Hand-over after the visit to a maker of coating and analysis tools.

They need a pneumatic high vacuum angle valve, DN40 KF, between a small process chamber and its pump. Opened at once, the present arrangement blows dust through the chamber. They want a valve that starts the pumping slowly and then opens fully. They will take 1,500 a year.

What it must fit:
- Two ISO 2861 KF40 ports at 90 degrees, each face 65 mm from the crossing of the axes.
- Two 4 mm air tubes, one per opening stage, at 5 to 7 bar gauge. The tool has the pilot valves.
- A nine-pin D plug on the valve, 24 V signals. Pin order is not settled.
- Room: 75 mm wide, 190 mm along the axial port, and 60 mm behind that port's axis, air tubes included, cable hood excluded.
- 1.5 kg at most, because it hangs on the pipework.

What it must do:
- First stage: pass 2 to 5 l/s of air from atmosphere. Fully open: at least 20 l/s in molecular flow.
- Close by itself if the air fails.
- Open against 1 bar in either direction.
- Shut, hold 1.5 bar more in the axial port than in the side port.
- Close and stop the flow with up to 3 bar gauge of purge gas left in the line.
- Leak less than 1e-8 mbar l/s of helium.
- Report "shut" and "open" separately. "Shut" must go out before the seal lets go.
- Run 2 million cycles between services. Seals are changed with the ports still clamped in the line.
- Stand a bake at 100 °C. Electrical parts may come off for it.

They compare us on price, so the works cost should stay under 260 euros.

# The design

**1. What the forces add up to**

The plate's ring seals on a 44.5 mm circle, 1,555 mm². The bellows acts at its mean diameter of 38.8 mm, 1,182 mm². From these come the cases that size the drive:
- Purge gas at 3 bar gauge pushes the plate open: 0.3 × 1,182 = 355 N.
- A 1.5 bar excess in the axial port pushes it open: 0.15 × 1,555 = 233 N.
- With atmosphere in the side port and vacuum in the axial one, gas holds the plate shut: 0.1 × 1,555 = 155 N.
- Fully open under vacuum, the air inside the bellows pushes toward shut: 118 N.

**2. A bellows, and a spring inside it**

A sliding shaft seal would be cheaper, but it would stand between vacuum and air on every stroke. A bellows leaves only two rubber rings on the vacuum boundary. I take a formed one: 19 folds, three plies of 0.07 mm, 316L. An edge-welded bellows would be shorter, but it needs a weld at every fold edge, and the cost aim rules that out.

Air must not be needed to close, so a spring does it. Behind the piston, this spring would need 53 mm at full lift where there are 9 mm. The valve would grow from 170.5 to about 214 mm, over the 190 allowed. Inside the bellows it costs no length.

The spring is 31.5 mm across, in 4.2 mm wire, at 17.3 N/mm and 100 mm free:
- Shut, at 66 mm: 34 × 17.3 = 588 N. The bellows is stretched 3.5 mm and takes back 17 N, which leaves 571 N.
- Open, at 53 mm: 47 × 17.3 = 813 N.

**3. Slow pumping without a second valve**

A bypass valve would add another seat, another shaft to seal and passages in the body. Instead the plate carries a 39.7 mm spigot, 3 mm high, in the 40 mm port. At 1.5 mm of lift the ring has left its seat, but the spigot is still in the port. The gap is π/4 × (40² − 39.7²) = 18.8 mm². Choked air passes about 0.2 l/s per mm², so 3.8 l/s ideally and perhaps 3 l/s in practice.

The spigot has 0.15 mm of radial room. The fits of flange, housing, stem and plate can use about 0.13 mm of it, before concentricity errors. Those must therefore stay small.

Full stroke is 13 mm. That puts the spigot's face 10 mm from the seat, where the opening π × 40 × 10 equals the port's own 1,257 mm².

**4. Two pistons in one bore**

The soft-start piston moves 2 mm to a retaining ring. After 0.5 mm it meets the main piston and pushes it 1.5 mm. Air between the two then drives the main piston to full lift and, once the first port is vented, sends the first one back.

Full lift needs 813 + 47 from the bellows + 118 = 978 N. At 5 bar a 50 mm bore gives 0.5 × 1,850 = 925 N and fails. A 60 mm bore with the 12 mm stem gives 0.5 × 2,714 = 1,357 N. The soft-start piston gives 0.5 × 2,513 = 1,257 N, against about 760 N at 1.5 mm of lift with 1 bar still across the plate.

A 60 mm bore fits a 65 mm square housing with 2.5 mm walls at the flats and screws in the corners. Behind the retaining ring's groove 1 mm is left, with a hoop stress of 0.7 × 31.5 / 1 = 22 MPa at 7 bar.

**5. A light body**

The body holds about 125 cm³ of metal: 0.34 kg in aluminium, 1.0 kg in stainless steel. Steel would take the valve from 1.3 to nearly 2 kg. I choose 6063-T6. The chamber is 61 mm across, so the wall is 2 mm at its thinnest flat: 0.3 × 30.5 / 2 = 4.6 MPa at 3 bar.

Plate, stem and bellows flange are 316L, so that stem, plate, bellows and flange can be welded into one unit.

**6. Seals that stop on metal**

The plate's 3.5 mm ring stands 0.75 mm out of a half-dovetail groove, so metal contact limits its squeeze to 21%. Two notches vent the groove. The bonnet ring, 2 mm in a 1.5 mm gland, is squeezed 25%.

**7. Signals from the piston**

The main piston's hub is a cam. It works a lying microswitch at about 0.4 mm of lift, while the plate's ring is still squeezed. The board slides 0.6 mm in its slots to set this. The piston's face works an upright switch from about 12.3 mm. The pairs use pins 2 and 7 for shut, 4 and 8 for open.

Cover, board and plug come off together on two screws, without opening the vacuum. Elbows turn the air tubes along the valve, where straight fittings would send them out of the 60 mm.

**8. Making 1,500 a year**
- Body: sawn from an extruded profile with a rib for the side neck, then turned on both port axes. This saves cutting the neck from a solid block. Seat and mouth are turned in one chucking.
- Housing: sawn extrusion, turned, drilled, anodised. Tapers lead the seals in, from 61.2 to 60 mm at the cylinder's mouth.
- Cover and connector block: milled 6061, with rounded pocket corners.
- Plate, stem, flange: turned 316L, with thin lips where the bellows is welded.
- Pistons: turned 6061. Guide bush: turned CuSn12.
- Bellows: hydroformed. Spring: coiled from VDSiCr valve spring wire, ends ground, shot peened.
- Board: etched and drilled FR4.

Bought: O-rings, retaining ring, support ring, screws, washer, lock nut, elbows with sealing washers, switches, D plug, jack posts, grommet, wire and tie, and for service two M5 threaded rods with four nuts.

**9. Order of assembly**
1. Weld stem to plate, then bellows to plate and flange. Leak test.
2. Fit both vacuum rings and put the unit into the body. The 52.5 mm plate passes the 54 mm throat.
3. Lay the stem seal in the housing and press the guide bush over it. Fit the soft-start piston and its retaining ring.
4. Insert the spring, press the housing down and tighten four M5 screws.
5. Fit support ring, main piston, washer and nut. Tighten to 10 Nm while a key in the stem's end keeps the bellows from twisting.
6. Solder the lead to the plug, pass it through block, grommet and cover, then solder and tie it to the board. Set the board in its slots and screw it down.
7. Fit cover and elbows. Cycle, check the switching points, leak test.

**10. Check against the brief**
- Ports: met, KF40, 90 degrees, 65 mm.
- Air tubes and plug: met, two elbows for 4 mm tube and a nine-pin D plug.
- Room: met, 65 of 75 mm wide, 170.5 of 190 mm long, 51 of 60 mm behind the axis.
- Mass: met by estimate, 1.3 of 1.5 kg.
- First stage: about 3 l/s, to be tested. The gap cannot be adjusted.
- Full flow: estimated at 25 l/s, to be tested. The open plate and bellows still stand before the side port.
- Air of 5 to 7 bar: met, 1,357 N against 978 N at the low end. At 4 bar only 108 N would remain for seal drag.
- Opening against 1 bar: met, 1,257 N against 760 N.
- Closing without air: met by the spring, with 571 − 130 = 441 N after seal drag against 300 N to squeeze the ring, as long as the pilot valves vent both ports.
- Holding 1.5 bar: with the side port at atmosphere, 571 − 233 = 338 N remain, against an estimated 300 N to squeeze the ring fully. Tightness to be tested.
- Closing with 3 bar in the line: 571 − 355 = 216 N remain. Seal drag may take 130 N. The ring reaches its seat without full squeeze, so stopping the flow is to be tested. A stronger spring would cost fatigue life.
- Helium leak: to be tested.
- Signals: shut contact met by geometry, breaking at 0.4 mm while the ring stands 0.75 mm proud. With 3 bar of purge gas the plate stops short of metal: after full seal drag, 216 − 130 = 86 N meet a ring that needs 300 N. By proportion that leaves it 0.5 mm off, so "shut" stays out, a miss to be confirmed by test. Full squeeze returns at (571 − 130 − 300) / 1,182 = 0.12 MPa, or 1.2 bar gauge; before release the buyer must answer whether the signal may wait for that. Open contact met. The switches are rated 50 V and 0.1 A, enough for 24 V if the tool's inputs draw no more than that current. Pin order must be agreed.
- 2 million cycles: to be tested. The spring's fatigue safety is only about 1.2, and it depends on that wire and the peening. The bellows flexes the same 13 mm each time, and its fatigue life must be calculated before release.
- Service in the line: four screws free the actuator with bellows and plate, and the ports stay clamped. The stem seal lies under the pressed bush, which must be pulled first, so changing that seal is to be tested. With the piston nut off, the spring would throw the housing off with 588 N. Two M5 threaded rods, 110 mm long, therefore come with the valve and replace two opposite housing screws before that nut is undone. Each carries a loose nut against the housing and a second one bonded to its outer end, by which a spanner keeps the rod from turning out of the body. The other two screws then come out, and the loose nuts, backed off in turn, let the spring out over its 34 mm. With 12 mm in the body, 50 in the housing and those 34, each rod has 14 mm left for its two 4.7 mm nuts. The rods and nuts aren't in the model yet, and are to be tried before release.
- Bake at 100 °C: to be tested, with the cover off. There is no thermal break, so the elbows on the housing get hot too. They are plastic, with no temperature rating shown: either a type rated for 100 °C must replace them, or the buyer must say whether they may come off as well.
- Cost: not costed. Prices at 1,500 a year must be added up against the 260 euros before release. The extruded aluminium body, formed bellows and shared bore serve it.

design.py (build123d, millimetres) builds the pieces and their assembly, and ends with product, the parts list, where each made piece names the folder of its shop programs. Its other words: bodies: what moves as one, the first standing still; joins: how the copies of a body hold; joints: a tree, each at 0 in the pose drawn; after: joints that move first; holds_by: the pair that keeps a setting, or hand, or load; flexible: thin and springy; stops: copies that meet at the end of a range; followers: pushed along until they touch; springs: their two ends; order: each copy with the way it comes from, and how far; show: about six seconds of the product at work; along: threaded on before the wire is fixed; yearly: how many are made in a year; spec: the ratings, loads, sizes and flows of such a product; harnesses: wires and cables with their ends, holds and runs, cut to length; tolerances: datums, sizes and fits that matter, by piece.

FILE: design.py
"""Two-stage pneumatic high vacuum angle valve, DN40 KF."""
from math import radians, tan

from build123d import *


# Outside
SIDE, CORNER_R = 65, 5
COVER_H, HOUSING_H, BODY_H = 13, 50, 70
RIB_W, RIB_H, RIB_FLANK = 52, 0.8, 1.2  # raised front face, the root of the extrusion's rib
TOP_CHAMFER, SEAM_CHAMFER, EDGE = 0.5, 0.3, 0.5
HALF = SIDE / 2
FRONT = HALF + RIB_H

# Ports: ISO 2861 KF40
KF_D, KF_RIM, KF_TAPER, KF_RECESS_D, KF_RECESS_H, KF_REACH = 55, 3, 15, 41.2, 2.5, 65
LAND_D, LAND_H = 46, 0.1  # inside the sealing land the face falls gently to the recess, without a step
RECESS_CHAMFER = 0.3  # breaks the recess's edge and leads the centring ring in
NECK_D, NECK_R, FLANGE_R, PORT_D, PORT_Z = 44.5, 2, 1.5, 40, 42.5
FLARE_D, FLARE_AT = 42, 33

# Vacuum side
CHAMBER_D, CHAMBER_Z, THROAT_D, THROAT_Z, SEAT_Z = 61, 11.5, 54, 8, 64
BONNET_D, BONNET_T, BONNET_H, GLAND_D, GLAND_H = 62, 3, 6.7, 59.4, 1.5
PLATE_D, PLATE_T, CONE_D, CONE_FOOT_D, CONE_Z = 52.5, 4.5, 14, 24, 6  # the cone stiffens the plate round the stem's weld
LIP_D, LIP_BORE, LIP_H, CUFF_L = 45.2, 42, 1.2, 0.7  # a weld lip centres each end of the bellows
THROTTLE_D, THROTTLE_H, SEAT_R = 39.7, 3, 0.3  # leaves a ring gap of 19 mm2 for slow pumping
SEAL_D, SEAL_CORD = 41, 3.5  # the ring is stretched on from 40
DOVETAIL_H, DOVETAIL_MOUTH, DOVETAIL_W, DOVETAIL_TIP, DOVETAIL_LAND, DOVETAIL_R = 2.75, 3.2, 4.7, 1.2, 0.3, 0.15  # a half dovetail
NOTCH_W, NOTCH_H, NOTCH_FROM = 2.4, 2.4, 20.2  # two notches vent the groove on both sides of the ring
BELLOWS_D, FOLDS = 44, 19
BELLOWS_BORE, BELLOWS_PLY, PLIES, BELLOWS_FREE = 33.6, 0.07, 3, 49.5

STROKE, SOFT_STROKE, PISTON_GAP = 13, 2, 0.5
SPRING_D, SPRING_WIRE, SPRING_COILS, SPRING_FREE = 31.5, 4.2, 9, 100
POCKET_D, POCKET_BORE, POCKET_Z = 32.5, 22.5, 48  # the spring's seats in plate and housing
STEM_D, STEM_END_D, STEM_END_L, STEM_THREAD_L, TENON_D = 12, 8, 20, 13.5, 8
RELIEF_D, RELIEF_W = 7.6, 1.1  # lets the support ring sit flat on the stem's shoulder
KEY, KEY_L, KEY_PILOT, KEY_PILOT_L = 4, 5, 4.1, 6.5  # an ISO 2936 key holds the stem while the nut is tightened to 10 Nm
CYLINDER_D, FLOOR_Z, HUB_D, HUB_BORE_Z, HUB_CHAMFER = 60, 38, 20, 47, 2
BUSH_D, SHANK_L, SPIGOT_H, BOSS_D, BOSS_Z = 15.5, 12, 2, 21.5, 65
CLIP_D, CLIP_T, CLIP_GROOVE_W, CLIP_Z = 63, 2, 2.15, 28  # DIN 472 60 x 2
PISTON_D, PISTON_T, PISTON_R, PISTON_GROOVE_D, PISTON_GROOVE_W = 59.7, 5.5, 0.3, 55.6, 3.2  # only the O-rings touch the cylinder
ROD_GROOVE_H, ROD_GROOVE_W, CENTRE_GROOVE_D, CENTRE_GROOVE_W = 1.75, 2.65, 10.4, 2
PUSHER_D, PUSHER_H, PAD_D, PAD_Z, HUB_SEAL_Z, HUB_Z, AIRWAY_D = 22, 4.5, 28, 8, 12, 14.5, 14.5
CAM_D, CAM_TIP_D, CAM_BORE, CAM_L, CAM_RAMP = 24, 22, 19.5, 17.5, 1.75
WASHER_T, SUPPORT_D, SUPPORT_T = 1.6, 14, 1.2
RUN, PLAY, PRESS = 0.05, 0.1, 0.05  # fits, on the diameter

# Screws and air
SCREW_PITCH, SCREW_D, SCREW_CLEAR, SCREW_L, HEAD_BORE, TAP_L, CORE_D, CORE_L = 53, 5, 5.5, 60, 9.5, 12, 4.2, 15
COVER_SCREWS = [(28, 17.5), (-28, -17.5)]
COVER_SCREW_L, COVER_HEAD_BORE, COVER_HEAD_Z, REGISTER_H = 12, 6, 7, 4
M3, M3_CORE, M3_CLEAR, M3_TAP_L, M3_CORE_L = 3, 2.5, 3.2, 7, 8.5
AIR_PORTS = [(0, 45, 24), (20, 36, 15)]  # main and soft start: x, z, depth of the drilling
AIR_THREAD, AIR_TAP_L, AIR_CORE_L, DUCT_D, CROSS_HOLE_D = 5, 5.5, 7.5, 3, 2  # M5 x 0.8 ports and their ducts
GASKET_T, STUD_H, ELBOW_Z, ELBOW_L = 0.5, 4, 3, 15.5
VENT_X, VENT_Z, VENT_D = 14, 18, 2.5
VENT, BREATHER = (VENT_X, 29.8), (-19, 29)  # drillings from the cover to the vent and to the bellows
BREATHER_D, CHANNEL_W, CHANNEL_H = 3.5, 4.8, 1

# Position indicator
BOARD_D, BOARD_HOLE, BOARD_T, BOARD_Z, BOARD_SCREW_X, RECESS_D = 54, 26, 1.6, 10.5, 22, 56
BOARD_SLIDE = 0.6  # the board is set in its slots so that the shut contact breaks at 0.4 of lift
WELL_W, WELL_L, WELL_R, WELL_Z, WIRE_HOLE, POST_L = 38, 51, 17, 3, 5, 18  # the well is the lead's duct, and the board its lid
COLLAR_D, COLLAR_BORE, COLLAR_FLOOR_Z = 28, 25, 1.3  # a collar in the well keeps the lead from the cam
SWITCH_L, SWITCH_W, SWITCH_H, BUTTON_X, BUTTON_D, BUTTON_H, BUTTON_TRAVEL = 13.3, 5.3, 6.5, 4, 2, 2.4, 2.1
PEG_D, PEG_L, PEG_PITCH, LEG_T, LEG_OUT, LEG_L, LEG_PITCH = 2.15, 1.5, 8.3, 0.7, 1.5, 3, 5.08
SHUT_SWITCH_Y, OPEN_SWITCH_Y, SHUT_PRESSED = -12.85, 16.5, 0.55  # shut, the cam already takes up part of the pretravel
PAD_PITCH, PAD_HOLES = 2.54, {"SW1": 1.2, "SW2": 1.2, "J1": 0.9}
LEAD_D, FAN_L, LOOP_L, TAIL_L = 2.5, 8, 75, 21  # the four wires' bundle, and its lengths from cups to grommet, to tie, to pads
TIE_R, TIE_ANGLE, TIE_PITCH, TIE_SLOT_L, TIE_SLOT_W = 19, 305, 4.4, 2.2, 1.4  # two slots in the board for a heat-stabilised 2.5 mm cable tie
BLOCK_W, BLOCK_L, BLOCK_R = 33, 12, 1
SHELL_POCKET, SHELL_POCKET_L, WIRE_POCKET = (20, 11, 2.5), 4.5, (15, 7, 2.5)  # width, height, radius
POST_PITCH, PLUG_FLANGE_T, PIN_PITCH, PIN_ROW, CUP_L = 25, 0.8, 2.77, 1.42, 6.5  # D-subminiature, shell E

# Heights in the product
Z_BODY = COVER_H + HOUSING_H
Z_SEAT = Z_BODY + SEAT_Z
Z_SOFT = COVER_H + FLOOR_Z - PAD_Z
Z_PISTON = Z_SOFT - PUSHER_H - PISTON_GAP - PISTON_T
Z_SHOULDER = Z_PISTON + PISTON_T + SUPPORT_T
Z_SPRING, Z_BELLOWS, Z_SWITCH = COVER_H + POCKET_Z, Z_BODY + BONNET_H - CUFF_L, BOARD_Z + BOARD_T
SPRING_L = Z_SEAT - Z_SPRING
BELLOWS_L = Z_SEAT - PLATE_T - LIP_H + CUFF_L - Z_BELLOWS
BUSH_L = Z_SEAT - COVER_H - BOSS_Z - STROKE
STEM_L = Z_SEAT - Z_SHOULDER
STEM_SEAL_Z = BOSS_Z - SHANK_L - ROD_GROOVE_W
CORNERS = [(x * SCREW_PITCH / 2, y * SCREW_PITCH / 2) for x, y in ((1, 1), (-1, 1), (-1, -1), (1, -1))]
BOARD_SCREWS = [(BOARD_SCREW_X, 0), (-BOARD_SCREW_X, 0)]
PEGS = [(k * PEG_PITCH / 2 - BUTTON_X, SHUT_SWITCH_Y - SWITCH_H / 2) for k in (-1, 1)]
LOOP_R, BACK_WALL = (COLLAR_D + WELL_W) / 4, HALF - WELL_L / 2
PADS = {"SW1": [(k * LEG_PITCH - BUTTON_X, SHUT_SWITCH_Y - SWITCH_H - LEG_OUT) for k in (-1, 0, 1)],
        "SW2": [(k * LEG_PITCH, OPEN_SWITCH_Y) for k in (-1, 0, 1)],
        "J1": [(LOOP_R, (k - 1.5) * PAD_PITCH) for k in range(4)]}
TIE = Rot(0, 0, TIE_ANGLE) * Pos(TIE_R, 0)
TIE_SLOTS = [TIE * Pos(k * TIE_PITCH / 2, 0) for k in (-1, 1)]
# IEC 60807-3 plug, seen from its mating side: pin 1 at the left of the long row
PINS = {n: ((n - 3) * PIN_PITCH, PIN_ROW) if n <= 5 else ((n - 7.5) * PIN_PITCH, -PIN_ROW) for n in range(1, 10)}


# Turned outlines: corners as (diameter, z), or (diameter, z, radius) where rounded
def neck(root):
    """A KF40 neck and flange, measured from the crossing of the port axes."""
    rim, foot = KF_REACH - KF_RIM, NECK_D + 2 * NECK_R + 0.5
    back = rim - (KF_D - NECK_D) / 2 * tan(radians(KF_TAPER))
    return [(KF_D - 0.4, KF_REACH), (KF_D, KF_REACH - 0.2), (KF_D, rim, EDGE), (NECK_D, back, FLANGE_R), (NECK_D, root, NECK_R), (foot, root), (foot, root - 1)]


KF_MOUTH = [(LAND_D, KF_REACH), (KF_RECESS_D + 2 * RECESS_CHAMFER, KF_REACH - LAND_H), (KF_RECESS_D, KF_REACH - LAND_H - RECESS_CHAMFER),
            (KF_RECESS_D, KF_REACH - KF_RECESS_H), (PORT_D + 0.4, KF_REACH - KF_RECESS_H), (PORT_D, KF_REACH - KF_RECESS_H - 0.2)]
FLARE = [(PORT_D, FLARE_AT), (FLARE_D, FLARE_AT - 2), (FLARE_D, PORT_D / 2)]
MOUTH = [(BONNET_D, 0), (BONNET_D, BONNET_T), (GLAND_D, BONNET_T), (GLAND_D, BONNET_T + GLAND_H), (THROAT_D, BONNET_T + GLAND_H)]
CHAMBER = [(THROAT_D, THROAT_Z), (CHAMBER_D, CHAMBER_Z), (CHAMBER_D, SEAT_Z), (PORT_D, SEAT_Z, SEAT_R), (PORT_D, PORT_Z + KF_REACH)]
CYLINDER = [(CYLINDER_D + 1.2, 0), (CYLINDER_D, 2), (CYLINDER_D, FLOOR_Z), (HUB_D + 0.8, FLOOR_Z), (HUB_D, FLOOR_Z + 1),
            (HUB_D, HUB_BORE_Z - HUB_CHAMFER), (HUB_D - 2 * HUB_CHAMFER, HUB_BORE_Z), (STEM_D + 0.3, HUB_BORE_Z)]
BUSH_SEAT = [(BUSH_D + 0.8, BOSS_Z), (BUSH_D, BOSS_Z - 1), (BUSH_D, STEM_SEAL_Z), (STEM_D + 0.3, STEM_SEAL_Z)]  # the stem's O-ring lies under the bush
CLIP_GROOVE = [(d, CLIP_Z - CLIP_T + z) for d, z in (  # its unloaded edge leads the soft-start piston's O-ring in
    (CLIP_D, 0), (CLIP_D, CLIP_GROOVE_W), (CYLINDER_D + 1, CLIP_GROOVE_W), (CYLINDER_D, CLIP_GROOVE_W + 1))]
BOSS = [(BOSS_D - 0.6, BOSS_Z), (BOSS_D, BOSS_Z - 0.5), (BOSS_D, HOUSING_H + SPIGOT_H), (LIP_BORE - RUN, HOUSING_H + SPIGOT_H, EDGE), (LIP_BORE - RUN, HOUSING_H)]
BONNET = [(LIP_D, BONNET_H), (LIP_D, BONNET_H - LIP_H), (THROAT_D - PLAY, BONNET_H - LIP_H, EDGE), (THROAT_D - PLAY, BONNET_T),
          (BONNET_D - RUN, BONNET_T, EDGE), (BONNET_D - RUN, 0)]
BONNET_BORE = [(LIP_BORE + 1, 0), (LIP_BORE, 0.5), (LIP_BORE, BONNET_H - CUFF_L), (BELLOWS_D + RUN, BONNET_H - CUFF_L), (BELLOWS_D + RUN, BONNET_H)]
PLATE_NOSE = [(CONE_D, CONE_Z), (CONE_FOOT_D, THROTTLE_H), (THROTTLE_D - 0.6, THROTTLE_H), (THROTTLE_D, THROTTLE_H - 0.3), (THROTTLE_D, 0)]
PLATE_FACE = [(PLATE_D, 0, EDGE), (PLATE_D, -1)]
PLATE_BACK = [(LIP_D, -PLATE_T - LIP_H), (LIP_D, -PLATE_T), (PLATE_D, -PLATE_T, EDGE), (PLATE_D, -1)]
PLATE_RECESS = [(BELLOWS_D + RUN, -PLATE_T - LIP_H), (BELLOWS_D + RUN, CUFF_L - PLATE_T - LIP_H), (POCKET_D, CUFF_L - PLATE_T - LIP_H, EDGE), (POCKET_D, 0)]
PLATE_BORE = [(TENON_D + 0.6, 0), (TENON_D, 0.3), (TENON_D, CONE_Z)]
DOVETAIL = [(SEAL_D + 2 * width, z) for width, z in (
    (DOVETAIL_MOUTH, 0), (DOVETAIL_MOUTH, -DOVETAIL_LAND), (DOVETAIL_W, DOVETAIL_LAND + DOVETAIL_TIP - DOVETAIL_H), (DOVETAIL_W, DOVETAIL_LAND - DOVETAIL_H),
    (DOVETAIL_MOUTH, DOVETAIL_LAND - DOVETAIL_H), (DOVETAIL_MOUTH, -DOVETAIL_H), (0, -DOVETAIL_H), (0, 0))]
DOVETAIL[:2] = [(*corner, DOVETAIL_R) for corner in DOVETAIL[:2]]  # the lip is rounded
STEM_END = [(STEM_END_D - 2, -STEM_END_L), (STEM_END_D, 1 - STEM_END_L), (STEM_END_D, 0), (STEM_D - 0.8, 0), (STEM_D - RUN, 1.5)]
TENON = [(TENON_D - 0.4, STEM_L + CONE_Z), (TENON_D - RUN, STEM_L + CONE_Z - 0.2), (TENON_D - RUN, STEM_L),
         (STEM_D - 0.4, STEM_L), (STEM_D - RUN, STEM_L - 0.2)]
BUSH = [(BUSH_D - 0.3, -SHANK_L), (BUSH_D + PRESS, 0.6 - SHANK_L), (BUSH_D + PRESS, 0), (BOSS_D, 0, EDGE), (BOSS_D, BUSH_L - 1), (BOSS_D - 1, BUSH_L)]
BUSH_BORE = STEM_D + 0.4 * PRESS  # closes again where the bush is pressed in
SOFT_HUB = [(HUB_D - 0.7, HUB_Z), (HUB_D - PLAY, HUB_Z - 0.3), (HUB_D - PLAY, PAD_Z), (PAD_D, PAD_Z), (PAD_D, PISTON_T), (PISTON_D, PISTON_T, PISTON_R), (PISTON_D, 1)]
SOFT_PUSHER = [(PUSHER_D, -PUSHER_H), (PUSHER_D, 0), (PISTON_D, 0, PISTON_R), (PISTON_D, 1)]
PISTON = [(CAM_TIP_D, -CAM_L), (CAM_D, CAM_RAMP - CAM_L), (CAM_D, 0), (PISTON_D, 0, PISTON_R), (PISTON_D, 1)]
PISTON_CROWN = [(PISTON_D - 2, PISTON_T), (PISTON_D, PISTON_T, PISTON_R), (PISTON_D, PISTON_T - 1)]
PISTON_BORE = [(CAM_BORE, -CAM_L), (CAM_BORE, 0), (STEM_END_D + PLAY, 0), (STEM_END_D + PLAY, PISTON_T - 0.3), (STEM_END_D + 0.7, PISTON_T)]
BARB = [(4, 0), (4, 0.8), (4.8, 0.8), (4, 1.6)]  # an elbow's swivel snaps over it


def section(corners):
    """The half section that a turned outline encloses."""
    with BuildSketch() as half:
        Polygon(*[(c[0] / 2, c[1]) for c in dict.fromkeys(corners)], align=None)
        for d, z, radius in (c for c in corners if len(c) == 3):
            fillet(half.vertices().sort_by_distance((d / 2, z, 0))[0], radius)
    return Plane.XZ * half.face()


def to_axis(corners, bore=0):
    """The half section between an outline and the axis, or a plain bore."""
    return section([(bore, corners[0][1]), *corners, (bore, corners[-1][1])])


def groove(d, root_d, z, width):
    return to_axis([(root_d, z - width / 2), (root_d, z + width / 2)], d)


UP = (Align.CENTER, Align.CENTER, Align.MIN)
DOWN = (Align.CENTER, Align.CENTER, Align.MAX)
FLIP = Rot(180, 0, 0)
BACK = Plane((0, HALF, 0), x_dir=(-1, 0, 0), z_dir=(0, 1, 0))


def on_back(x, z, out=0):
    """A place on the back face, its z pointing outward."""
    return BACK.location * Pos(-x, z, out)


def inward(place, d):
    """The ends of an air channel that runs from a drilling toward the axis, as far as diameter d."""
    way = Vector(place).normalized()
    return [(end.X, end.Y) for end in (Vector(place) - way, way * d / 2)]


def make_body():
    axial, side = Pos(0, 0, PORT_Z), Pos(0, 0, PORT_Z) * Rot(90, 0, 0)
    side_axis = Axis((0, 0, PORT_Z), (0, -1, 0))
    with BuildPart() as body:
        with BuildSketch():
            RectangleRounded(SIDE + 2, SIDE + 2, CORNER_R + 1)
        extrude(amount=BODY_H)
        chamfer(body.edges().group_by(Axis.Z)[-1], TOP_CHAMFER + 1)  # runs on across the raised face
        chamfer(body.edges().group_by(Axis.Z)[0], SEAM_CHAMFER + 1)
        with BuildSketch():
            RectangleRounded(SIDE, SIDE, CORNER_R)
            Polygon((-RIB_W / 2 - RIB_FLANK, -HALF), (-RIB_W / 2, -FRONT), (RIB_W / 2, -FRONT), (RIB_W / 2 + RIB_FLANK, -HALF), align=None)
        extrude(amount=BODY_H, mode=Mode.INTERSECT)
        revolve(axial * to_axis(neck(BODY_H - PORT_Z)), Axis.Z)
        revolve(side * to_axis(neck(FRONT)), side_axis)
        revolve(to_axis(MOUTH + CHAMBER), Axis.Z, mode=Mode.SUBTRACT)
        revolve(axial * to_axis(KF_MOUTH), Axis.Z, mode=Mode.SUBTRACT)
        revolve(side * to_axis(KF_MOUTH + FLARE), side_axis, mode=Mode.SUBTRACT)
        with Locations(*CORNERS):
            Cylinder(SCREW_D / 2, TAP_L, align=UP, mode=Mode.SUBTRACT)
            Cylinder(CORE_D / 2, CORE_L, align=UP, mode=Mode.SUBTRACT)
    return body.part


def make_housing():
    with BuildPart() as housing:
        with BuildSketch():
            RectangleRounded(SIDE, SIDE, CORNER_R)
        extrude(amount=HOUSING_H)
        chamfer(housing.edges().filter_by(Axis.Z, reverse=True), SEAM_CHAMFER)
        revolve(to_axis(BOSS), Axis.Z)
        revolve(to_axis(CYLINDER + BUSH_SEAT[::-1]), Axis.Z, mode=Mode.SUBTRACT)
        revolve(to_axis(CLIP_GROOVE), Axis.Z, mode=Mode.SUBTRACT)
        revolve(to_axis([(POCKET_D, POCKET_Z), (POCKET_D, BOSS_Z)], POCKET_BORE), Axis.Z, mode=Mode.SUBTRACT)
        with Locations(*CORNERS):
            Hole(SCREW_CLEAR / 2)
        with Locations(*COVER_SCREWS), Locations(FLIP):
            CounterBoreHole(M3_CORE / 2, M3 / 2, M3_TAP_L, M3_CORE_L)
        for x, z, depth in AIR_PORTS:
            with Locations(on_back(x, z)):
                CounterBoreHole(CORE_D / 2, AIR_THREAD / 2, AIR_TAP_L, AIR_CORE_L)
                Hole(DUCT_D / 2, depth)
        with Locations(BREATHER):
            Hole(BREATHER_D / 2)
        with Locations(VENT), Locations(FLIP):
            Hole(VENT_D / 2, VENT_Z + 1)
        with Locations(on_back(VENT_X, VENT_Z)):
            Hole(VENT_D / 2, HALF - VENT[1])
        with BuildSketch(Plane.XY.offset(HOUSING_H - CHANNEL_H)):
            SlotArc(Edge.make_line(*inward(BREATHER, POCKET_D)), CHANNEL_W)
        extrude(amount=SPIGOT_H + CHANNEL_H, mode=Mode.SUBTRACT)
    return housing.part


def make_cover():
    with BuildPart() as cover:
        with BuildSketch():
            RectangleRounded(SIDE, SIDE, CORNER_R)
        extrude(amount=COVER_H)
        chamfer(cover.edges().group_by(Axis.Z)[0], TOP_CHAMFER)
        chamfer(cover.edges().group_by(Axis.Z)[-1], SEAM_CHAMFER)
        Cylinder((CYLINDER_D - PLAY) / 2, COVER_H + REGISTER_H, align=UP)  # centres the switches on the cylinder
        with BuildSketch(Plane.XY.offset(WELL_Z)):
            RectangleRounded(WELL_W, WELL_L, WELL_R)
            Circle(COLLAR_D / 2, mode=Mode.SUBTRACT)
        with BuildSketch(Plane.XY.offset(COLLAR_FLOOR_Z)):
            Circle(COLLAR_BORE / 2)
        with BuildSketch(Plane.XY.offset(BOARD_Z)):
            Circle(RECESS_D / 2)
        with BuildSketch(Plane.XY.offset(COVER_H - CHANNEL_H)):
            for drilling in (VENT, BREATHER):
                SlotArc(Edge.make_line(*inward(drilling, BOARD_D)), CHANNEL_W)
        extrude(amount=COVER_H, mode=Mode.SUBTRACT)
        with Locations(*CORNERS):
            Hole(HEAD_BORE / 2)
        with Locations(*COVER_SCREWS), Locations(FLIP):
            CounterBoreHole(M3_CLEAR / 2, COVER_HEAD_BORE / 2, COVER_HEAD_Z)
        with Locations(Pos(0, 0, BOARD_Z)), Locations(*BOARD_SCREWS):
            CounterBoreHole(M3_CORE / 2, M3 / 2, M3_TAP_L, M3_CORE_L)
        with Locations(on_back(0, COVER_H / 2)):
            Hole(WIRE_HOLE / 2, BACK_WALL + 1)
            with GridLocations(POST_PITCH, 0, 2, 1):
                CounterBoreHole(M3_CORE / 2, M3 / 2, M3_TAP_L, M3_CORE_L)  # blind, so that no burr meets the lead
    return cover.part


def make_connector_block():
    with BuildPart() as block:
        with BuildSketch():
            RectangleRounded(BLOCK_W, COVER_H, BLOCK_R)
            RectangleRounded(*WIRE_POCKET, mode=Mode.SUBTRACT)
        extrude(amount=BLOCK_L)
        with BuildSketch(Plane.XY.offset(BLOCK_L)):
            RectangleRounded(*SHELL_POCKET)
        extrude(amount=-SHELL_POCKET_L, mode=Mode.SUBTRACT)
        with GridLocations(POST_PITCH, 0, 2, 1):
            Hole(M3_CLEAR / 2)
    return block.part


def make_plate():
    with BuildPart() as plate:
        revolve(section(PLATE_NOSE + DOVETAIL[::-1] + PLATE_FACE + PLATE_BACK[::-1] + PLATE_RECESS + PLATE_BORE), Axis.Z)
        with BuildSketch(), PolarLocations(PLATE_D / 2, 2):
            SlotOverall(PLATE_D - 2 * NOTCH_FROM, NOTCH_W)
        extrude(amount=-NOTCH_H, mode=Mode.SUBTRACT)
    return plate.part


def make_stem():
    with BuildPart() as stem:
        revolve(to_axis(STEM_END + TENON[::-1]), Axis.Z)
        revolve(groove(STEM_D, RELIEF_D, -RELIEF_W / 2, RELIEF_W), Axis.Z, mode=Mode.SUBTRACT)
        add(hexagon(KEY, KEY_L, -STEM_END_L), mode=Mode.SUBTRACT)
        with Locations(Pos(0, 0, -STEM_END_L) * FLIP):
            Hole(KEY_PILOT / 2, KEY_PILOT_L)
    return stem.part


def make_bellows_flange():
    with BuildPart() as flange:
        revolve(section(BONNET + BONNET_BORE), Axis.Z)
    return flange.part


def tube(outside, bore, length):
    with BuildPart() as ring:
        Cylinder(outside / 2, length, align=UP)
        Hole(bore / 2)
    return ring.part


def make_bellows():
    return tube(BELLOWS_D, BELLOWS_BORE, BELLOWS_L)  # the envelope of the hydroformed folds


def make_spring():
    return tube(SPRING_D, SPRING_D - 2 * SPRING_WIRE, SPRING_L)  # the envelope of the coils


def make_guide_bush():
    with BuildPart() as bush:
        revolve(to_axis(BUSH, BUSH_BORE), Axis.Z)
    return bush.part


def make_soft_start_piston():
    with BuildPart() as piston:
        revolve(to_axis(SOFT_HUB + SOFT_PUSHER[::-1], AIRWAY_D), Axis.Z)
        revolve(groove(CYLINDER_D, PISTON_GROOVE_D, PISTON_T / 2, PISTON_GROOVE_W), Axis.Z, mode=Mode.SUBTRACT)
        revolve(groove(HUB_D, HUB_D - 2 * ROD_GROOVE_H, HUB_SEAL_Z, ROD_GROOVE_W), Axis.Z, mode=Mode.SUBTRACT)
        with Locations(Pos(0, 0, -PUSHER_H / 2) * Rot(0, 90, 0)):
            Hole(CROSS_HOLE_D / 2)  # lets the main air out between the pistons while they touch
    return piston.part


def make_main_piston():
    with BuildPart() as piston:
        revolve(section(PISTON + PISTON_CROWN[::-1] + PISTON_BORE[::-1]), Axis.Z)
        revolve(groove(CYLINDER_D, PISTON_GROOVE_D, PISTON_T / 2, PISTON_GROOVE_W), Axis.Z, mode=Mode.SUBTRACT)
        revolve(groove(0, CENTRE_GROOVE_D, PISTON_T / 2, CENTRE_GROOVE_W), Axis.Z, mode=Mode.SUBTRACT)
    return piston.part


def make_board():
    with BuildPart() as board:
        Cylinder(BOARD_D / 2, BOARD_T, align=UP)
        Hole(BOARD_HOLE / 2)
        with BuildSketch():
            with Locations(*BOARD_SCREWS):
                SlotCenterToCenter(BOARD_SLIDE, M3_CLEAR, rotation=90)
            with Locations(*TIE_SLOTS):
                SlotCenterToCenter(TIE_SLOT_L, TIE_SLOT_W, rotation=90)
        extrude(amount=BOARD_T, mode=Mode.SUBTRACT)
        with Locations(*PEGS):
            Hole((PEG_D + RUN) / 2)
        for part, places in PADS.items():
            with Locations(*places):
                Hole(PAD_HOLES[part] / 2)
    return board.part


# Bought parts
def make_o_ring(bore, cord):
    with BuildPart() as ring:
        Torus((bore + cord) / 2, cord / 2)
    return ring.part


def hexagon(across, height, z=0):
    with BuildPart() as prism:
        with BuildSketch(Plane.XY.offset(z)):
            RegularPolygon(across / 2, 6, major_radius=False)
        extrude(amount=height)
    return prism.part


def make_cap_screw(d, length, head, key):
    with BuildPart() as screw:
        Cylinder(head / 2, d, align=UP)
        chamfer(screw.edges().sort_by(Axis.Z)[-1], d / 10)
        Cylinder(d / 2, length, align=DOWN)
        add(hexagon(key, d, d / 2), mode=Mode.SUBTRACT)
    return screw.part


def make_lock_nut():
    with BuildPart() as nut:
        add(hexagon(13, 6.8))
        Cylinder(6, 9.2, align=UP)
        Hole(STEM_END_D / 2)
    return nut.part


def make_retaining_ring():
    with BuildPart() as ring:
        with BuildSketch():
            Circle(CLIP_D / 2)
            with Locations((1, 0)):
                Circle(CLIP_D / 2 - 4, mode=Mode.SUBTRACT)
            with Locations((CLIP_D / 2, 0)):
                Rectangle(20, 20, mode=Mode.SUBTRACT)
            with PolarLocations(CLIP_D / 2 - 4, 2, -27, 108):
                Circle(3)
                Circle(1.25, mode=Mode.SUBTRACT)
        extrude(amount=CLIP_T)
    return ring.part


def make_elbow_stud():
    with BuildPart() as stud:
        add(hexagon(8, -STUD_H))
        Cylinder(AIR_THREAD / 2, 2 * STUD_H, align=DOWN)
        revolve(to_axis(BARB), Axis.Z)
        Hole(1.25)
    return stud.part


def make_elbow():
    """The swivel of a push-in elbow for 4 mm tube, with its release collar."""
    outline = [(5.5, 1), (5.5, 4), (9.5, 6, 1), (9.5, 13.5), (6.5, 13.5), (6.5, 14.3), (9, 14.3), (9, ELBOW_L)]
    with BuildPart() as elbow:
        revolve(Pos(0, 0, ELBOW_Z) * Rot(-90, 0, 0) * to_axis(outline), Axis((0, 0, ELBOW_Z), (0, 1, 0)))
        revolve(to_axis([(7, 0), (7, 6.5, 2), (1, 6.5)]), Axis.Z)
        revolve(to_axis(BARB), Axis.Z, mode=Mode.SUBTRACT)
        Cylinder(1.25, 4.5, align=UP, mode=Mode.SUBTRACT)
        with Locations(Pos(0, ELBOW_L, ELBOW_Z) * Rot(-90, 0, 0)):
            CounterBoreHole(1.2, 2, 11, ELBOW_L)
    return elbow.part


def switch_case(legs):
    with BuildPart() as case, Locations((-BUTTON_X, 0)):
        Box(SWITCH_L, SWITCH_W, SWITCH_H, align=DOWN)
        with GridLocations(LEG_PITCH, 0, 3, 1):
            Box(LEG_T, LEG_T, SWITCH_H + legs, align=DOWN)
        with Locations((BUTTON_X, 0)):
            Hole(BUTTON_D / 2 + RUN, BUTTON_TRAVEL + BUTTON_D)
    return case.part


def make_upright_switch():
    return switch_case(LEG_L)


def make_switch():
    """The type that lies on its side, with two locating pegs and right-angle pins."""
    with BuildPart() as switch:
        add(switch_case(LEG_OUT + LEG_T / 2))
        with Locations(Pos(-BUTTON_X, SWITCH_W / 2, -SWITCH_H / 2) * Rot(-90, 0, 0)), GridLocations(PEG_PITCH, 0, 2, 1):
            Cylinder(PEG_D / 2, PEG_L, align=UP)
        with Locations(Pos(-BUTTON_X, 0, -SWITCH_H - LEG_OUT) * Rot(-90, 0, 0)), GridLocations(LEG_PITCH, 0, 3, 1):
            Box(LEG_T, LEG_T, SWITCH_W / 2 + LEG_L, align=UP)
    return switch.part


def make_switch_button():
    with BuildPart() as button:
        with Locations((0, 0, BUTTON_H - BUTTON_D / 2)):
            Sphere(BUTTON_D / 2)
            Cylinder(BUTTON_D / 2, BUTTON_H + BUTTON_D / 2, align=DOWN)
    return button.part


def make_plug():
    """Nine-pin D plug with solder cups; its flange lies on z = 0."""
    with BuildPart() as plug:
        with BuildSketch():
            RectangleRounded(30.8, 12.5, 1)
            with GridLocations(POST_PITCH, 0, 2, 1):
                Circle(M3_CLEAR / 2, mode=Mode.SUBTRACT)
        extrude(amount=PLUG_FLANGE_T)
        with BuildSketch():
            RectangleRounded(19.2, 10.6, 2.5)
        extrude(amount=-4)
        with BuildSketch() as shell:
            Trapezoid(18.6, 9.1, 80, rotation=180)
            fillet(shell.vertices(), 2.8)
            offset(amount=-0.4, mode=Mode.SUBTRACT)
        extrude(amount=6.5)
        with Locations(*PINS.values()):
            Cylinder(0.5, 5.5, align=UP)
            Cylinder(0.8, CUP_L, align=DOWN)
    return plug.part


def make_grommet():
    inside = -BACK_WALL
    with BuildPart() as grommet:
        revolve(to_axis([(6.5, 1), (6.5, 0), (WIRE_HOLE, 0), (WIRE_HOLE, inside), (6, inside), (WIRE_HOLE, inside - 1)], LEAD_D), Axis.Z)
    return grommet.part


def make_jack_post():
    with BuildPart() as post:
        add(hexagon(4.75, 5.5))
        Cylinder(M3 / 2, POST_L, align=DOWN)
        with Locations((0, 0, 5.5)):
            Hole(1.4, 4.5)
    return post.part

SHUT_SWITCH = Pos(0, SHUT_SWITCH_Y, Z_SWITCH + SWITCH_W / 2) * Rot(-90, 0, 0)
OPEN_SWITCH = Pos(BUTTON_X, OPEN_SWITCH_Y, Z_SWITCH + SWITCH_H)

if __name__ == "__main__":
    assembly = Compound(children=[
        Pos(0, 0, Z_BODY) * make_body(),  # Body-1
        Pos(0, 0, COVER_H) * make_housing(),  # Housing-1
        Pos(0, 0, 0) * make_cover(),  # Cover-1
        Pos(0, 0, Z_SEAT) * make_plate(),  # Valve plate-1
        Pos(0, 0, Z_SHOULDER) * make_stem(),  # Stem-1
        Pos(0, 0, Z_BELLOWS) * make_bellows(),  # Bellows-1
        Pos(0, 0, Z_BODY) * make_bellows_flange(),  # Bellows flange-1
        Pos(0, 0, Z_SPRING) * make_spring(),  # Spring-1
        Pos(0, 0, COVER_H + BOSS_Z) * make_guide_bush(),  # Guide bush-1
        Pos(0, 0, Z_SOFT) * make_soft_start_piston(),  # Soft-start piston-1
        Pos(0, 0, Z_PISTON) * make_main_piston(),  # Main piston-1
        Pos(0, 0, COVER_H + CLIP_Z - CLIP_T) * make_retaining_ring(),  # Retaining ring-1
        Pos(0, 0, Z_SHOULDER) * FLIP * tube(SUPPORT_D, STEM_END_D + PLAY, SUPPORT_T),  # Support ring-1
        Pos(0, 0, Z_PISTON) * FLIP * tube(16, 8.4, WASHER_T),  # Washer-1
        Pos(0, 0, Z_PISTON - WASHER_T) * FLIP * make_lock_nut(),  # Piston nut-1
        Pos(0, 0, Z_SEAT - DOVETAIL_H / 2) * make_o_ring(SEAL_D, SEAL_CORD),  # Plate O-ring-1
        Pos(0, 0, Z_BODY + BONNET_T + GLAND_H / 2) * make_o_ring(THROAT_D, 2),  # Bonnet O-ring-1
        Pos(0, 0, COVER_H + STEM_SEAL_Z + ROD_GROOVE_W / 2) * make_o_ring(STEM_D, 2),  # Stem O-ring-1
        Pos(0, 0, Z_SOFT + HUB_SEAL_Z) * make_o_ring(16.5, 2),  # Hub O-ring-1
        Pos(0, 0, Z_PISTON + PISTON_T / 2) * make_o_ring(STEM_END_D, 1.5),  # Centre O-ring-1
        *[Pos(0, 0, z + PISTON_T / 2) * make_o_ring(55.5, 2.5) for z in (Z_SOFT, Z_PISTON)],  # Piston O-ring
        *[Pos(x, y, COVER_H) * FLIP * make_cap_screw(SCREW_D, SCREW_L, 8.5, 4) for x, y in CORNERS],  # Housing screw
        *[Pos(x, y, COVER_HEAD_Z) * FLIP * make_cap_screw(M3, COVER_SCREW_L, 5.5, 2.5) for x, y in COVER_SCREWS],  # Cover screw
        *[on_back(x, COVER_H + z) * tube(7.8, AIR_THREAD + PLAY, GASKET_T) for x, z, _ in AIR_PORTS],  # Sealing washer
        *[on_back(x, COVER_H + z, GASKET_T + STUD_H) * make_elbow_stud() for x, z, _ in AIR_PORTS],  # Elbow stud
        *[on_back(x, COVER_H + z, GASKET_T + STUD_H) * make_elbow() for x, z, _ in AIR_PORTS],  # Elbow
        Pos(0, 0, BOARD_Z) * make_board(),  # Indicator board-1
        *[Pos(x, y, Z_SWITCH) * make_cap_screw(M3, 6, 5.5, 2.5) for x, y in BOARD_SCREWS],  # Board screw
        SHUT_SWITCH * make_switch(),  # Microswitch-1
        SHUT_SWITCH * Pos(0, 0, -SHUT_PRESSED) * make_switch_button(),  # Switch plunger-1
        OPEN_SWITCH * make_upright_switch(),  # Upright microswitch-1
        OPEN_SWITCH * make_switch_button(),  # Upright switch plunger-1
        on_back(0, COVER_H / 2) * make_grommet(),  # Grommet-1
        on_back(0, COVER_H / 2) * make_connector_block(),  # Connector block-1
        on_back(0, COVER_H / 2, BLOCK_L) * make_plug(),  # Connector-1
        *[on_back(x, COVER_H / 2, BLOCK_L + PLUG_FLANGE_T) * make_jack_post() for x in (POST_PITCH / 2, -POST_PITCH / 2)],  # Jack post
    ])


def put(*copies, way=(0, 0, -1), travel=60):
    return {"put": list(copies), "from": way, "travel": travel}


def made(folder, material, finish, **more):
    return {"folder": folder, "material": material, "finish": finish, **more}


def o_ring(size):
    return {"bought": f"ORING {size}", "material": "rubber FKM", "finish": "black rubber"}


def male(d, pitch, start, end):
    return [{"male": True, "d": d, "pitch": pitch, "from": [0, 0, start], "to": [0, 0, end]}]


ABOVE, BEHIND = (0, 0, 1), (0, 1, 0)
ELBOW = "push-in swivel elbow M5 with seal, for 4 mm tube, 10 bar"
MICROSWITCH = "sealed subminiature microswitch SPDT, long-stroke plunger, 0.8 pretravel, 0.1 differential, 50 V 0.1 A"
WETTED = ["Body-1", "Valve plate-1", "Stem-1", "Bellows-1", "Bellows flange-1", "Plate O-ring-1", "Bonnet O-ring-1"]
Z_PORT = Z_BODY + PORT_Z
# Net, board pad, connector pin, DIN 47100 colour. The middle pins keep the wires' bends into the grommet gentle
WIRES = [("SHUT_COM", 1, 2, "white"), ("SHUT_NC", 2, 7, "brown"), ("OPEN_NO", 3, 8, "green"), ("OPEN_COM", 4, 4, "yellow")]
CUPS = on_back(0, COVER_H / 2, BLOCK_L - CUP_L)
LOOP = [(Rot(0, 0, angle) * Pos(LOOP_R, 0, WELL_Z + LEAD_D)).position for angle in range(150, 271, 30)]

product = {
    "name": "Pneumatic high vacuum angle valve DN40 KF",
    "yearly": 1500,
    "pieces": {
        "Body": made("body", "aluminium 6063-T6", "aluminium"),
        "Housing": made("housing", "aluminium 6063-T6", "#23252d anodised"),
        "Cover": made("cover", "aluminium 6061-T6", "#171818 anodised"),
        "Connector block": made("connector_block", "aluminium 6061-T6", "#171818 anodised"),
        "Valve plate": made("plate", "stainless steel 316L", "stainless steel"),
        "Stem": made("stem", "stainless steel 316L", "stainless steel", threads=male(STEM_END_D, 1.25, -STEM_END_L, STEM_THREAD_L - STEM_END_L)),
        "Bellows": made("bellows", "stainless steel 316L", "stainless steel"),
        "Bellows flange": made("bellows_flange", "stainless steel 316L", "stainless steel"),
        "Spring": made("spring", "spring steel", "blackened steel"),  # valve spring wire EN 10270-2 VDSiCr
        "Guide bush": made("guide_bush", "bronze CuSn12", "bronze"),
        "Soft-start piston": made("soft_start_piston", "aluminium 6061-T6", "aluminium"),
        "Main piston": made("main_piston", "aluminium 6061-T6", "aluminium"),
        "Indicator board": made("board", "FR4", "green plastic"),
        "Plate O-ring": o_ring("40x3.5"),
        "Bonnet O-ring": o_ring("54x2"),
        "Stem O-ring": o_ring("12x2"),
        "Hub O-ring": o_ring("16.5x2"),
        "Centre O-ring": o_ring("8x1.5"),
        "Piston O-ring": o_ring("55x2.5"),
        "Retaining ring": {"bought": "DIN 472 internal circlip 60 x 2", "material": "spring steel", "finish": "blackened steel", "flexible": True},
        "Support ring": {"bought": "DIN 988 support ring S 8 x 14 x 1.2, hardened", "material": "spring steel", "finish": "blackened steel"},
        "Washer": {"bought": "ISO7089 M8"},
        "Piston nut": {"bought": "ISO7040 M8"},
        "Housing screw": {"bought": "ISO4762 M5x60", "finish": "stainless steel"},
        "Cover screw": {"bought": "ISO4762 M3x12", "finish": "stainless steel"},
        "Board screw": {"bought": "ISO4762 M3x6", "finish": "stainless steel"},  # with thread locker, as are the jack posts
        "Sealing washer": {"bought": "M5 sealing washer 7.8 x 0.5", "material": "PA6", "finish": "black plastic"},
        "Grommet": {"bought": "sleeve grommet for a 5 mm hole, bore 2.5", "material": "silicone", "finish": "black rubber"},
        "Elbow stud": {"bought": ELBOW, "material": "brass C360", "finish": "nickel", "grams": 2, "threads": male(AIR_THREAD, 0.8, -STUD_H, -2 * STUD_H)},
        "Elbow": {"bought": ELBOW, "material": "PBT-GF30", "finish": "black plastic", "grams": 2},
        "Microswitch": {"bought": f"{MICROSWITCH}, right-angle pins and pegs", "finish": "black plastic", "grams": 0.6},
        "Switch plunger": {"bought": f"{MICROSWITCH}, right-angle pins and pegs", "finish": "white plastic"},
        "Upright microswitch": {"bought": f"{MICROSWITCH}, straight pins", "finish": "black plastic", "grams": 0.6},
        "Upright switch plunger": {"bought": f"{MICROSWITCH}, straight pins", "finish": "white plastic"},
        "Connector": {"bought": "D-sub 9-pin panel plug with solder cups", "finish": "nickel", "grams": 6},
        "Jack post": {"bought": "D-sub jack post, 4-40 socket, stud M3x18", "material": "brass C360", "finish": "nickel", "grams": 1.5, "threads": male(M3, 0.5, 0, -POST_L)},
    },
    "bodies": {
        "frame": ["Body-1"],
        "poppet": ["Valve plate-1", "Plate O-ring-1", "Stem-1", "Support ring-1", "Main piston-1", "Piston O-ring-2", "Centre O-ring-1", "Washer-1", "Piston nut-1"],
        "soft piston": ["Soft-start piston-1", "Piston O-ring-1", "Hub O-ring-1"],
        "shut plunger": ["Switch plunger-1"],
        "open plunger": ["Upright switch plunger-1"],
    },
    "joins": [
        ["Stem-1", "Valve plate-1", "weld"],  # by laser, 4 deep from the vacuum side, with the plate held on the stem's shoulder
        ["Bellows-1", "Bellows flange-1", "weld"],
        ["Guide bush-1", "Housing-1", "press"],
        ["Retaining ring-1", "Housing-1", "snap"],
        *[[switch, "Indicator board-1", "solder"] for switch in ("Microswitch-1", "Upright microswitch-1")],
        *[[f"Elbow-{n}", f"Elbow stud-{n}", "snap"] for n in (1, 2)],
    ],
    "joints": [
        {"name": "lift", "type": "slide", "on": "frame", "moves": "poppet", "at": [0, 0, Z_BODY], "axis": [0, 0, -1], "range": [0, STROKE]},
        # Air drives this piston, and it pushes the poppet ahead of it, which then runs on alone; its O-ring's drag holds only its weight
        {"name": "soft", "type": "slide", "on": "frame", "moves": "soft piston", "at": [0, 0, Z_SOFT], "axis": [0, 0, -1], "range": [0, SOFT_STROKE],
         "after": {"lift": SOFT_STROKE - PISTON_GAP}, "holds_by": ["Piston O-ring-1", "Housing-1"]},
        {"name": "shut signal", "type": "slide", "on": "frame", "moves": "shut plunger", "at": SHUT_SWITCH.position, "axis": [0, -1, 0],
         "range": [-SHUT_PRESSED, BUTTON_TRAVEL - SHUT_PRESSED]},
        {"name": "open signal", "type": "slide", "on": "frame", "moves": "open plunger", "at": OPEN_SWITCH.position, "axis": [0, 0, -1], "range": [0, BUTTON_TRAVEL]},
    ],
    "stops": [
        {"joint": "lift", "at": 0, "between": ["Valve plate-1", "Body-1"]},
        {"joint": "lift", "at": STROKE, "between": ["Valve plate-1", "Guide bush-1"]},
        {"joint": "soft", "at": 0, "between": ["Soft-start piston-1", "Housing-1"]},
        {"joint": "soft", "at": SOFT_STROKE, "between": ["Soft-start piston-1", "Retaining ring-1"]},
    ],
    "followers": [
        {"joint": "shut signal", "between": ["Switch plunger-1", "Main piston-1"], "toward": -1},
        {"joint": "open signal", "between": ["Upright switch plunger-1", "Main piston-1"], "toward": -1},
    ],
    "springs": [
        {"copy": "Spring-1", "from": ["frame", [0, 0, Z_SPRING]], "to": ["poppet", [0, 0, Z_SPRING + SPRING_L]]},
        {"copy": "Bellows-1", "from": ["frame", [0, 0, Z_BELLOWS]], "to": ["poppet", [0, 0, Z_BELLOWS + BELLOWS_L]]},
    ],
    # Two dry contacts, fed by the tool's controller. The loop round the collar lets the board be soldered and tied outside the cover
    "harnesses": [{
        "name": "Indicator lead", "after": "Connector-1",
        "ends": {
            "plug": {"on": "Connector-1", "by": "solder", "at": CUPS.position, "out": [0, -1, 0],  # a shrink sleeve covers each joint
                     "pins": {str(pin): (CUPS * Pos(PINS[pin])).position for _, _, pin, _ in WIRES}},
            "board": {"board": "Indicator board-1", "ref": "J1", "out": [0, 0, -1]}},
        "holds": {
            "grommet": {"by": "Grommet-1", "at": on_back(0, COVER_H / 2, -BACK_WALL / 2).position, "along": [0, -1, 0]},  # its snug bore keeps bending off the cups
            "tie": {"tie": "Indicator board-1", "at": TIE.position + (0, 0, BOARD_Z - LEAD_D / 2), "along": TIE.y_axis.direction}},
        "runs": [["plug", FAN_L, "grommet"], {"via": ["grommet", LOOP_L, *LOOP, "tie"], "cover": "twisted"}, ["tie", TAIL_L, "board"]],
        "wires": [[net, f"board.{pad}", f"plug.{pin}", f"0.25 mm2 PTFE {colour}", 0.1] for net, pad, pin, colour in WIRES],
    }],
    "order": [
        {"put": ["Valve plate-1"]}, put("Stem-1"), put("Bellows-1", travel=120), put("Bellows flange-1"),
        put("Plate O-ring-1", "Bonnet O-ring-1", way=ABOVE, travel=80), put("Body-1", way=ABOVE, travel=120), put("Spring-1", travel=120),
        {"group": "soft stage", "steps": [{"put": ["Soft-start piston-1"]}, put("Piston O-ring-1", "Hub O-ring-1", way=ABOVE)]},
        {"group": "cylinder", "steps": [
            {"put": ["Housing-1"]}, put("Stem O-ring-1", way=ABOVE), put("Guide bush-1", way=ABOVE), put("@soft stage"), put("Retaining ring-1")]},
        put("@cylinder", travel=100),  # an arbor press holds the spring down until the screws are tight
        put(*[f"Housing screw-{n}" for n in (1, 2, 3, 4)], travel=80),
        {"group": "main stage", "steps": [{"put": ["Main piston-1"]}, put("Piston O-ring-2", "Centre O-ring-1", way=ABOVE)]},
        put("Support ring-1"), put("@main stage"), put("Washer-1"), put("Piston nut-1"),
        {"group": "board", "steps": [
            {"put": ["Indicator board-1"]}, put("Microswitch-1", "Switch plunger-1", way=ABOVE), put("Upright microswitch-1", "Upright switch plunger-1", way=ABOVE)]},
        {"group": "indicator", "steps": [
            {"put": ["Cover-1"]}, *[put(copy, way=BEHIND) for copy in ("Grommet-1", "Connector block-1", "Connector-1")], put("Jack post-1", "Jack post-2", way=BEHIND),
            put("@board", way=ABOVE), put("Board screw-1", "Board screw-2", way=ABOVE)]},
        put("@indicator"), put("Cover screw-1", "Cover screw-2"),
        put("Sealing washer-1", "Sealing washer-2", way=BEHIND), *[put(f"Elbow stud-{n}", f"Elbow-{n}", way=BEHIND) for n in (1, 2)],
    ],
    "show": [
        {"move": {"soft": PISTON_GAP}, "seconds": 0.5},
        {"move": {"soft": SOFT_STROKE, "lift": SOFT_STROKE - PISTON_GAP}, "seconds": 1.5},
        {"move": {"lift": STROKE}, "seconds": 1.5},
        {"move": {"soft": 0}, "seconds": 1},
        {"move": {"lift": 0}, "seconds": 1.5},
    ],
    "tolerances": {
        "Guide bush": {"features": [{"at": [(BUSH_D + PRESS) / 2, 0, -SHANK_L / 2], "size": "js7", "ra": 0.8}]},  # in an H7 seat; only this fit holds the stem's seal in
        "Cover": {"features": [{"at": [(CYLINDER_D - PLAY) / 2, 0, COVER_H + REGISTER_H / 2], "size": "js8"}]},  # before anodising
    },
    "spec": {
        "mates": [["Body-1", "KF40 flange", [0, 0, Z_PORT + KF_REACH], ABOVE], ["Body-1", "KF40 flange", [0, -KF_REACH, Z_PORT], [0, -1, 0]]],
        "vacuum": WETTED, "wetted": WETTED, "mbar": 1e-8, "bar": 4, "volts": 50,
        "bake_c": 150,
        "size": [SIDE, None, Z_PORT + KF_REACH], "grams": 1300,
        "work": [{"drive": "lift", "by": "fluid", "out": "lift", "travel": STROKE, "rated": 1085},
                 {"drive": "soft", "by": "fluid", "out": "soft", "travel": SOFT_STROKE, "rated": 1005}],
        "loads": [{"in": "Body-1", "bar": 4}, {"in": "Housing-1", "bar": 8}, {"joint": "lift", "newtons": 2170}],
        "flows": [{"of": "air", "bar": 4, "in": [0, 5 - KF_REACH, Z_PORT], "out": [0, 0, Z_PORT + KF_REACH - 5], "open": stage, "shut": {"lift": 0}}
                  for stage in ({"lift": STROKE}, {"soft": SOFT_STROKE, "lift": SOFT_STROKE - PISTON_GAP})],
    },
}
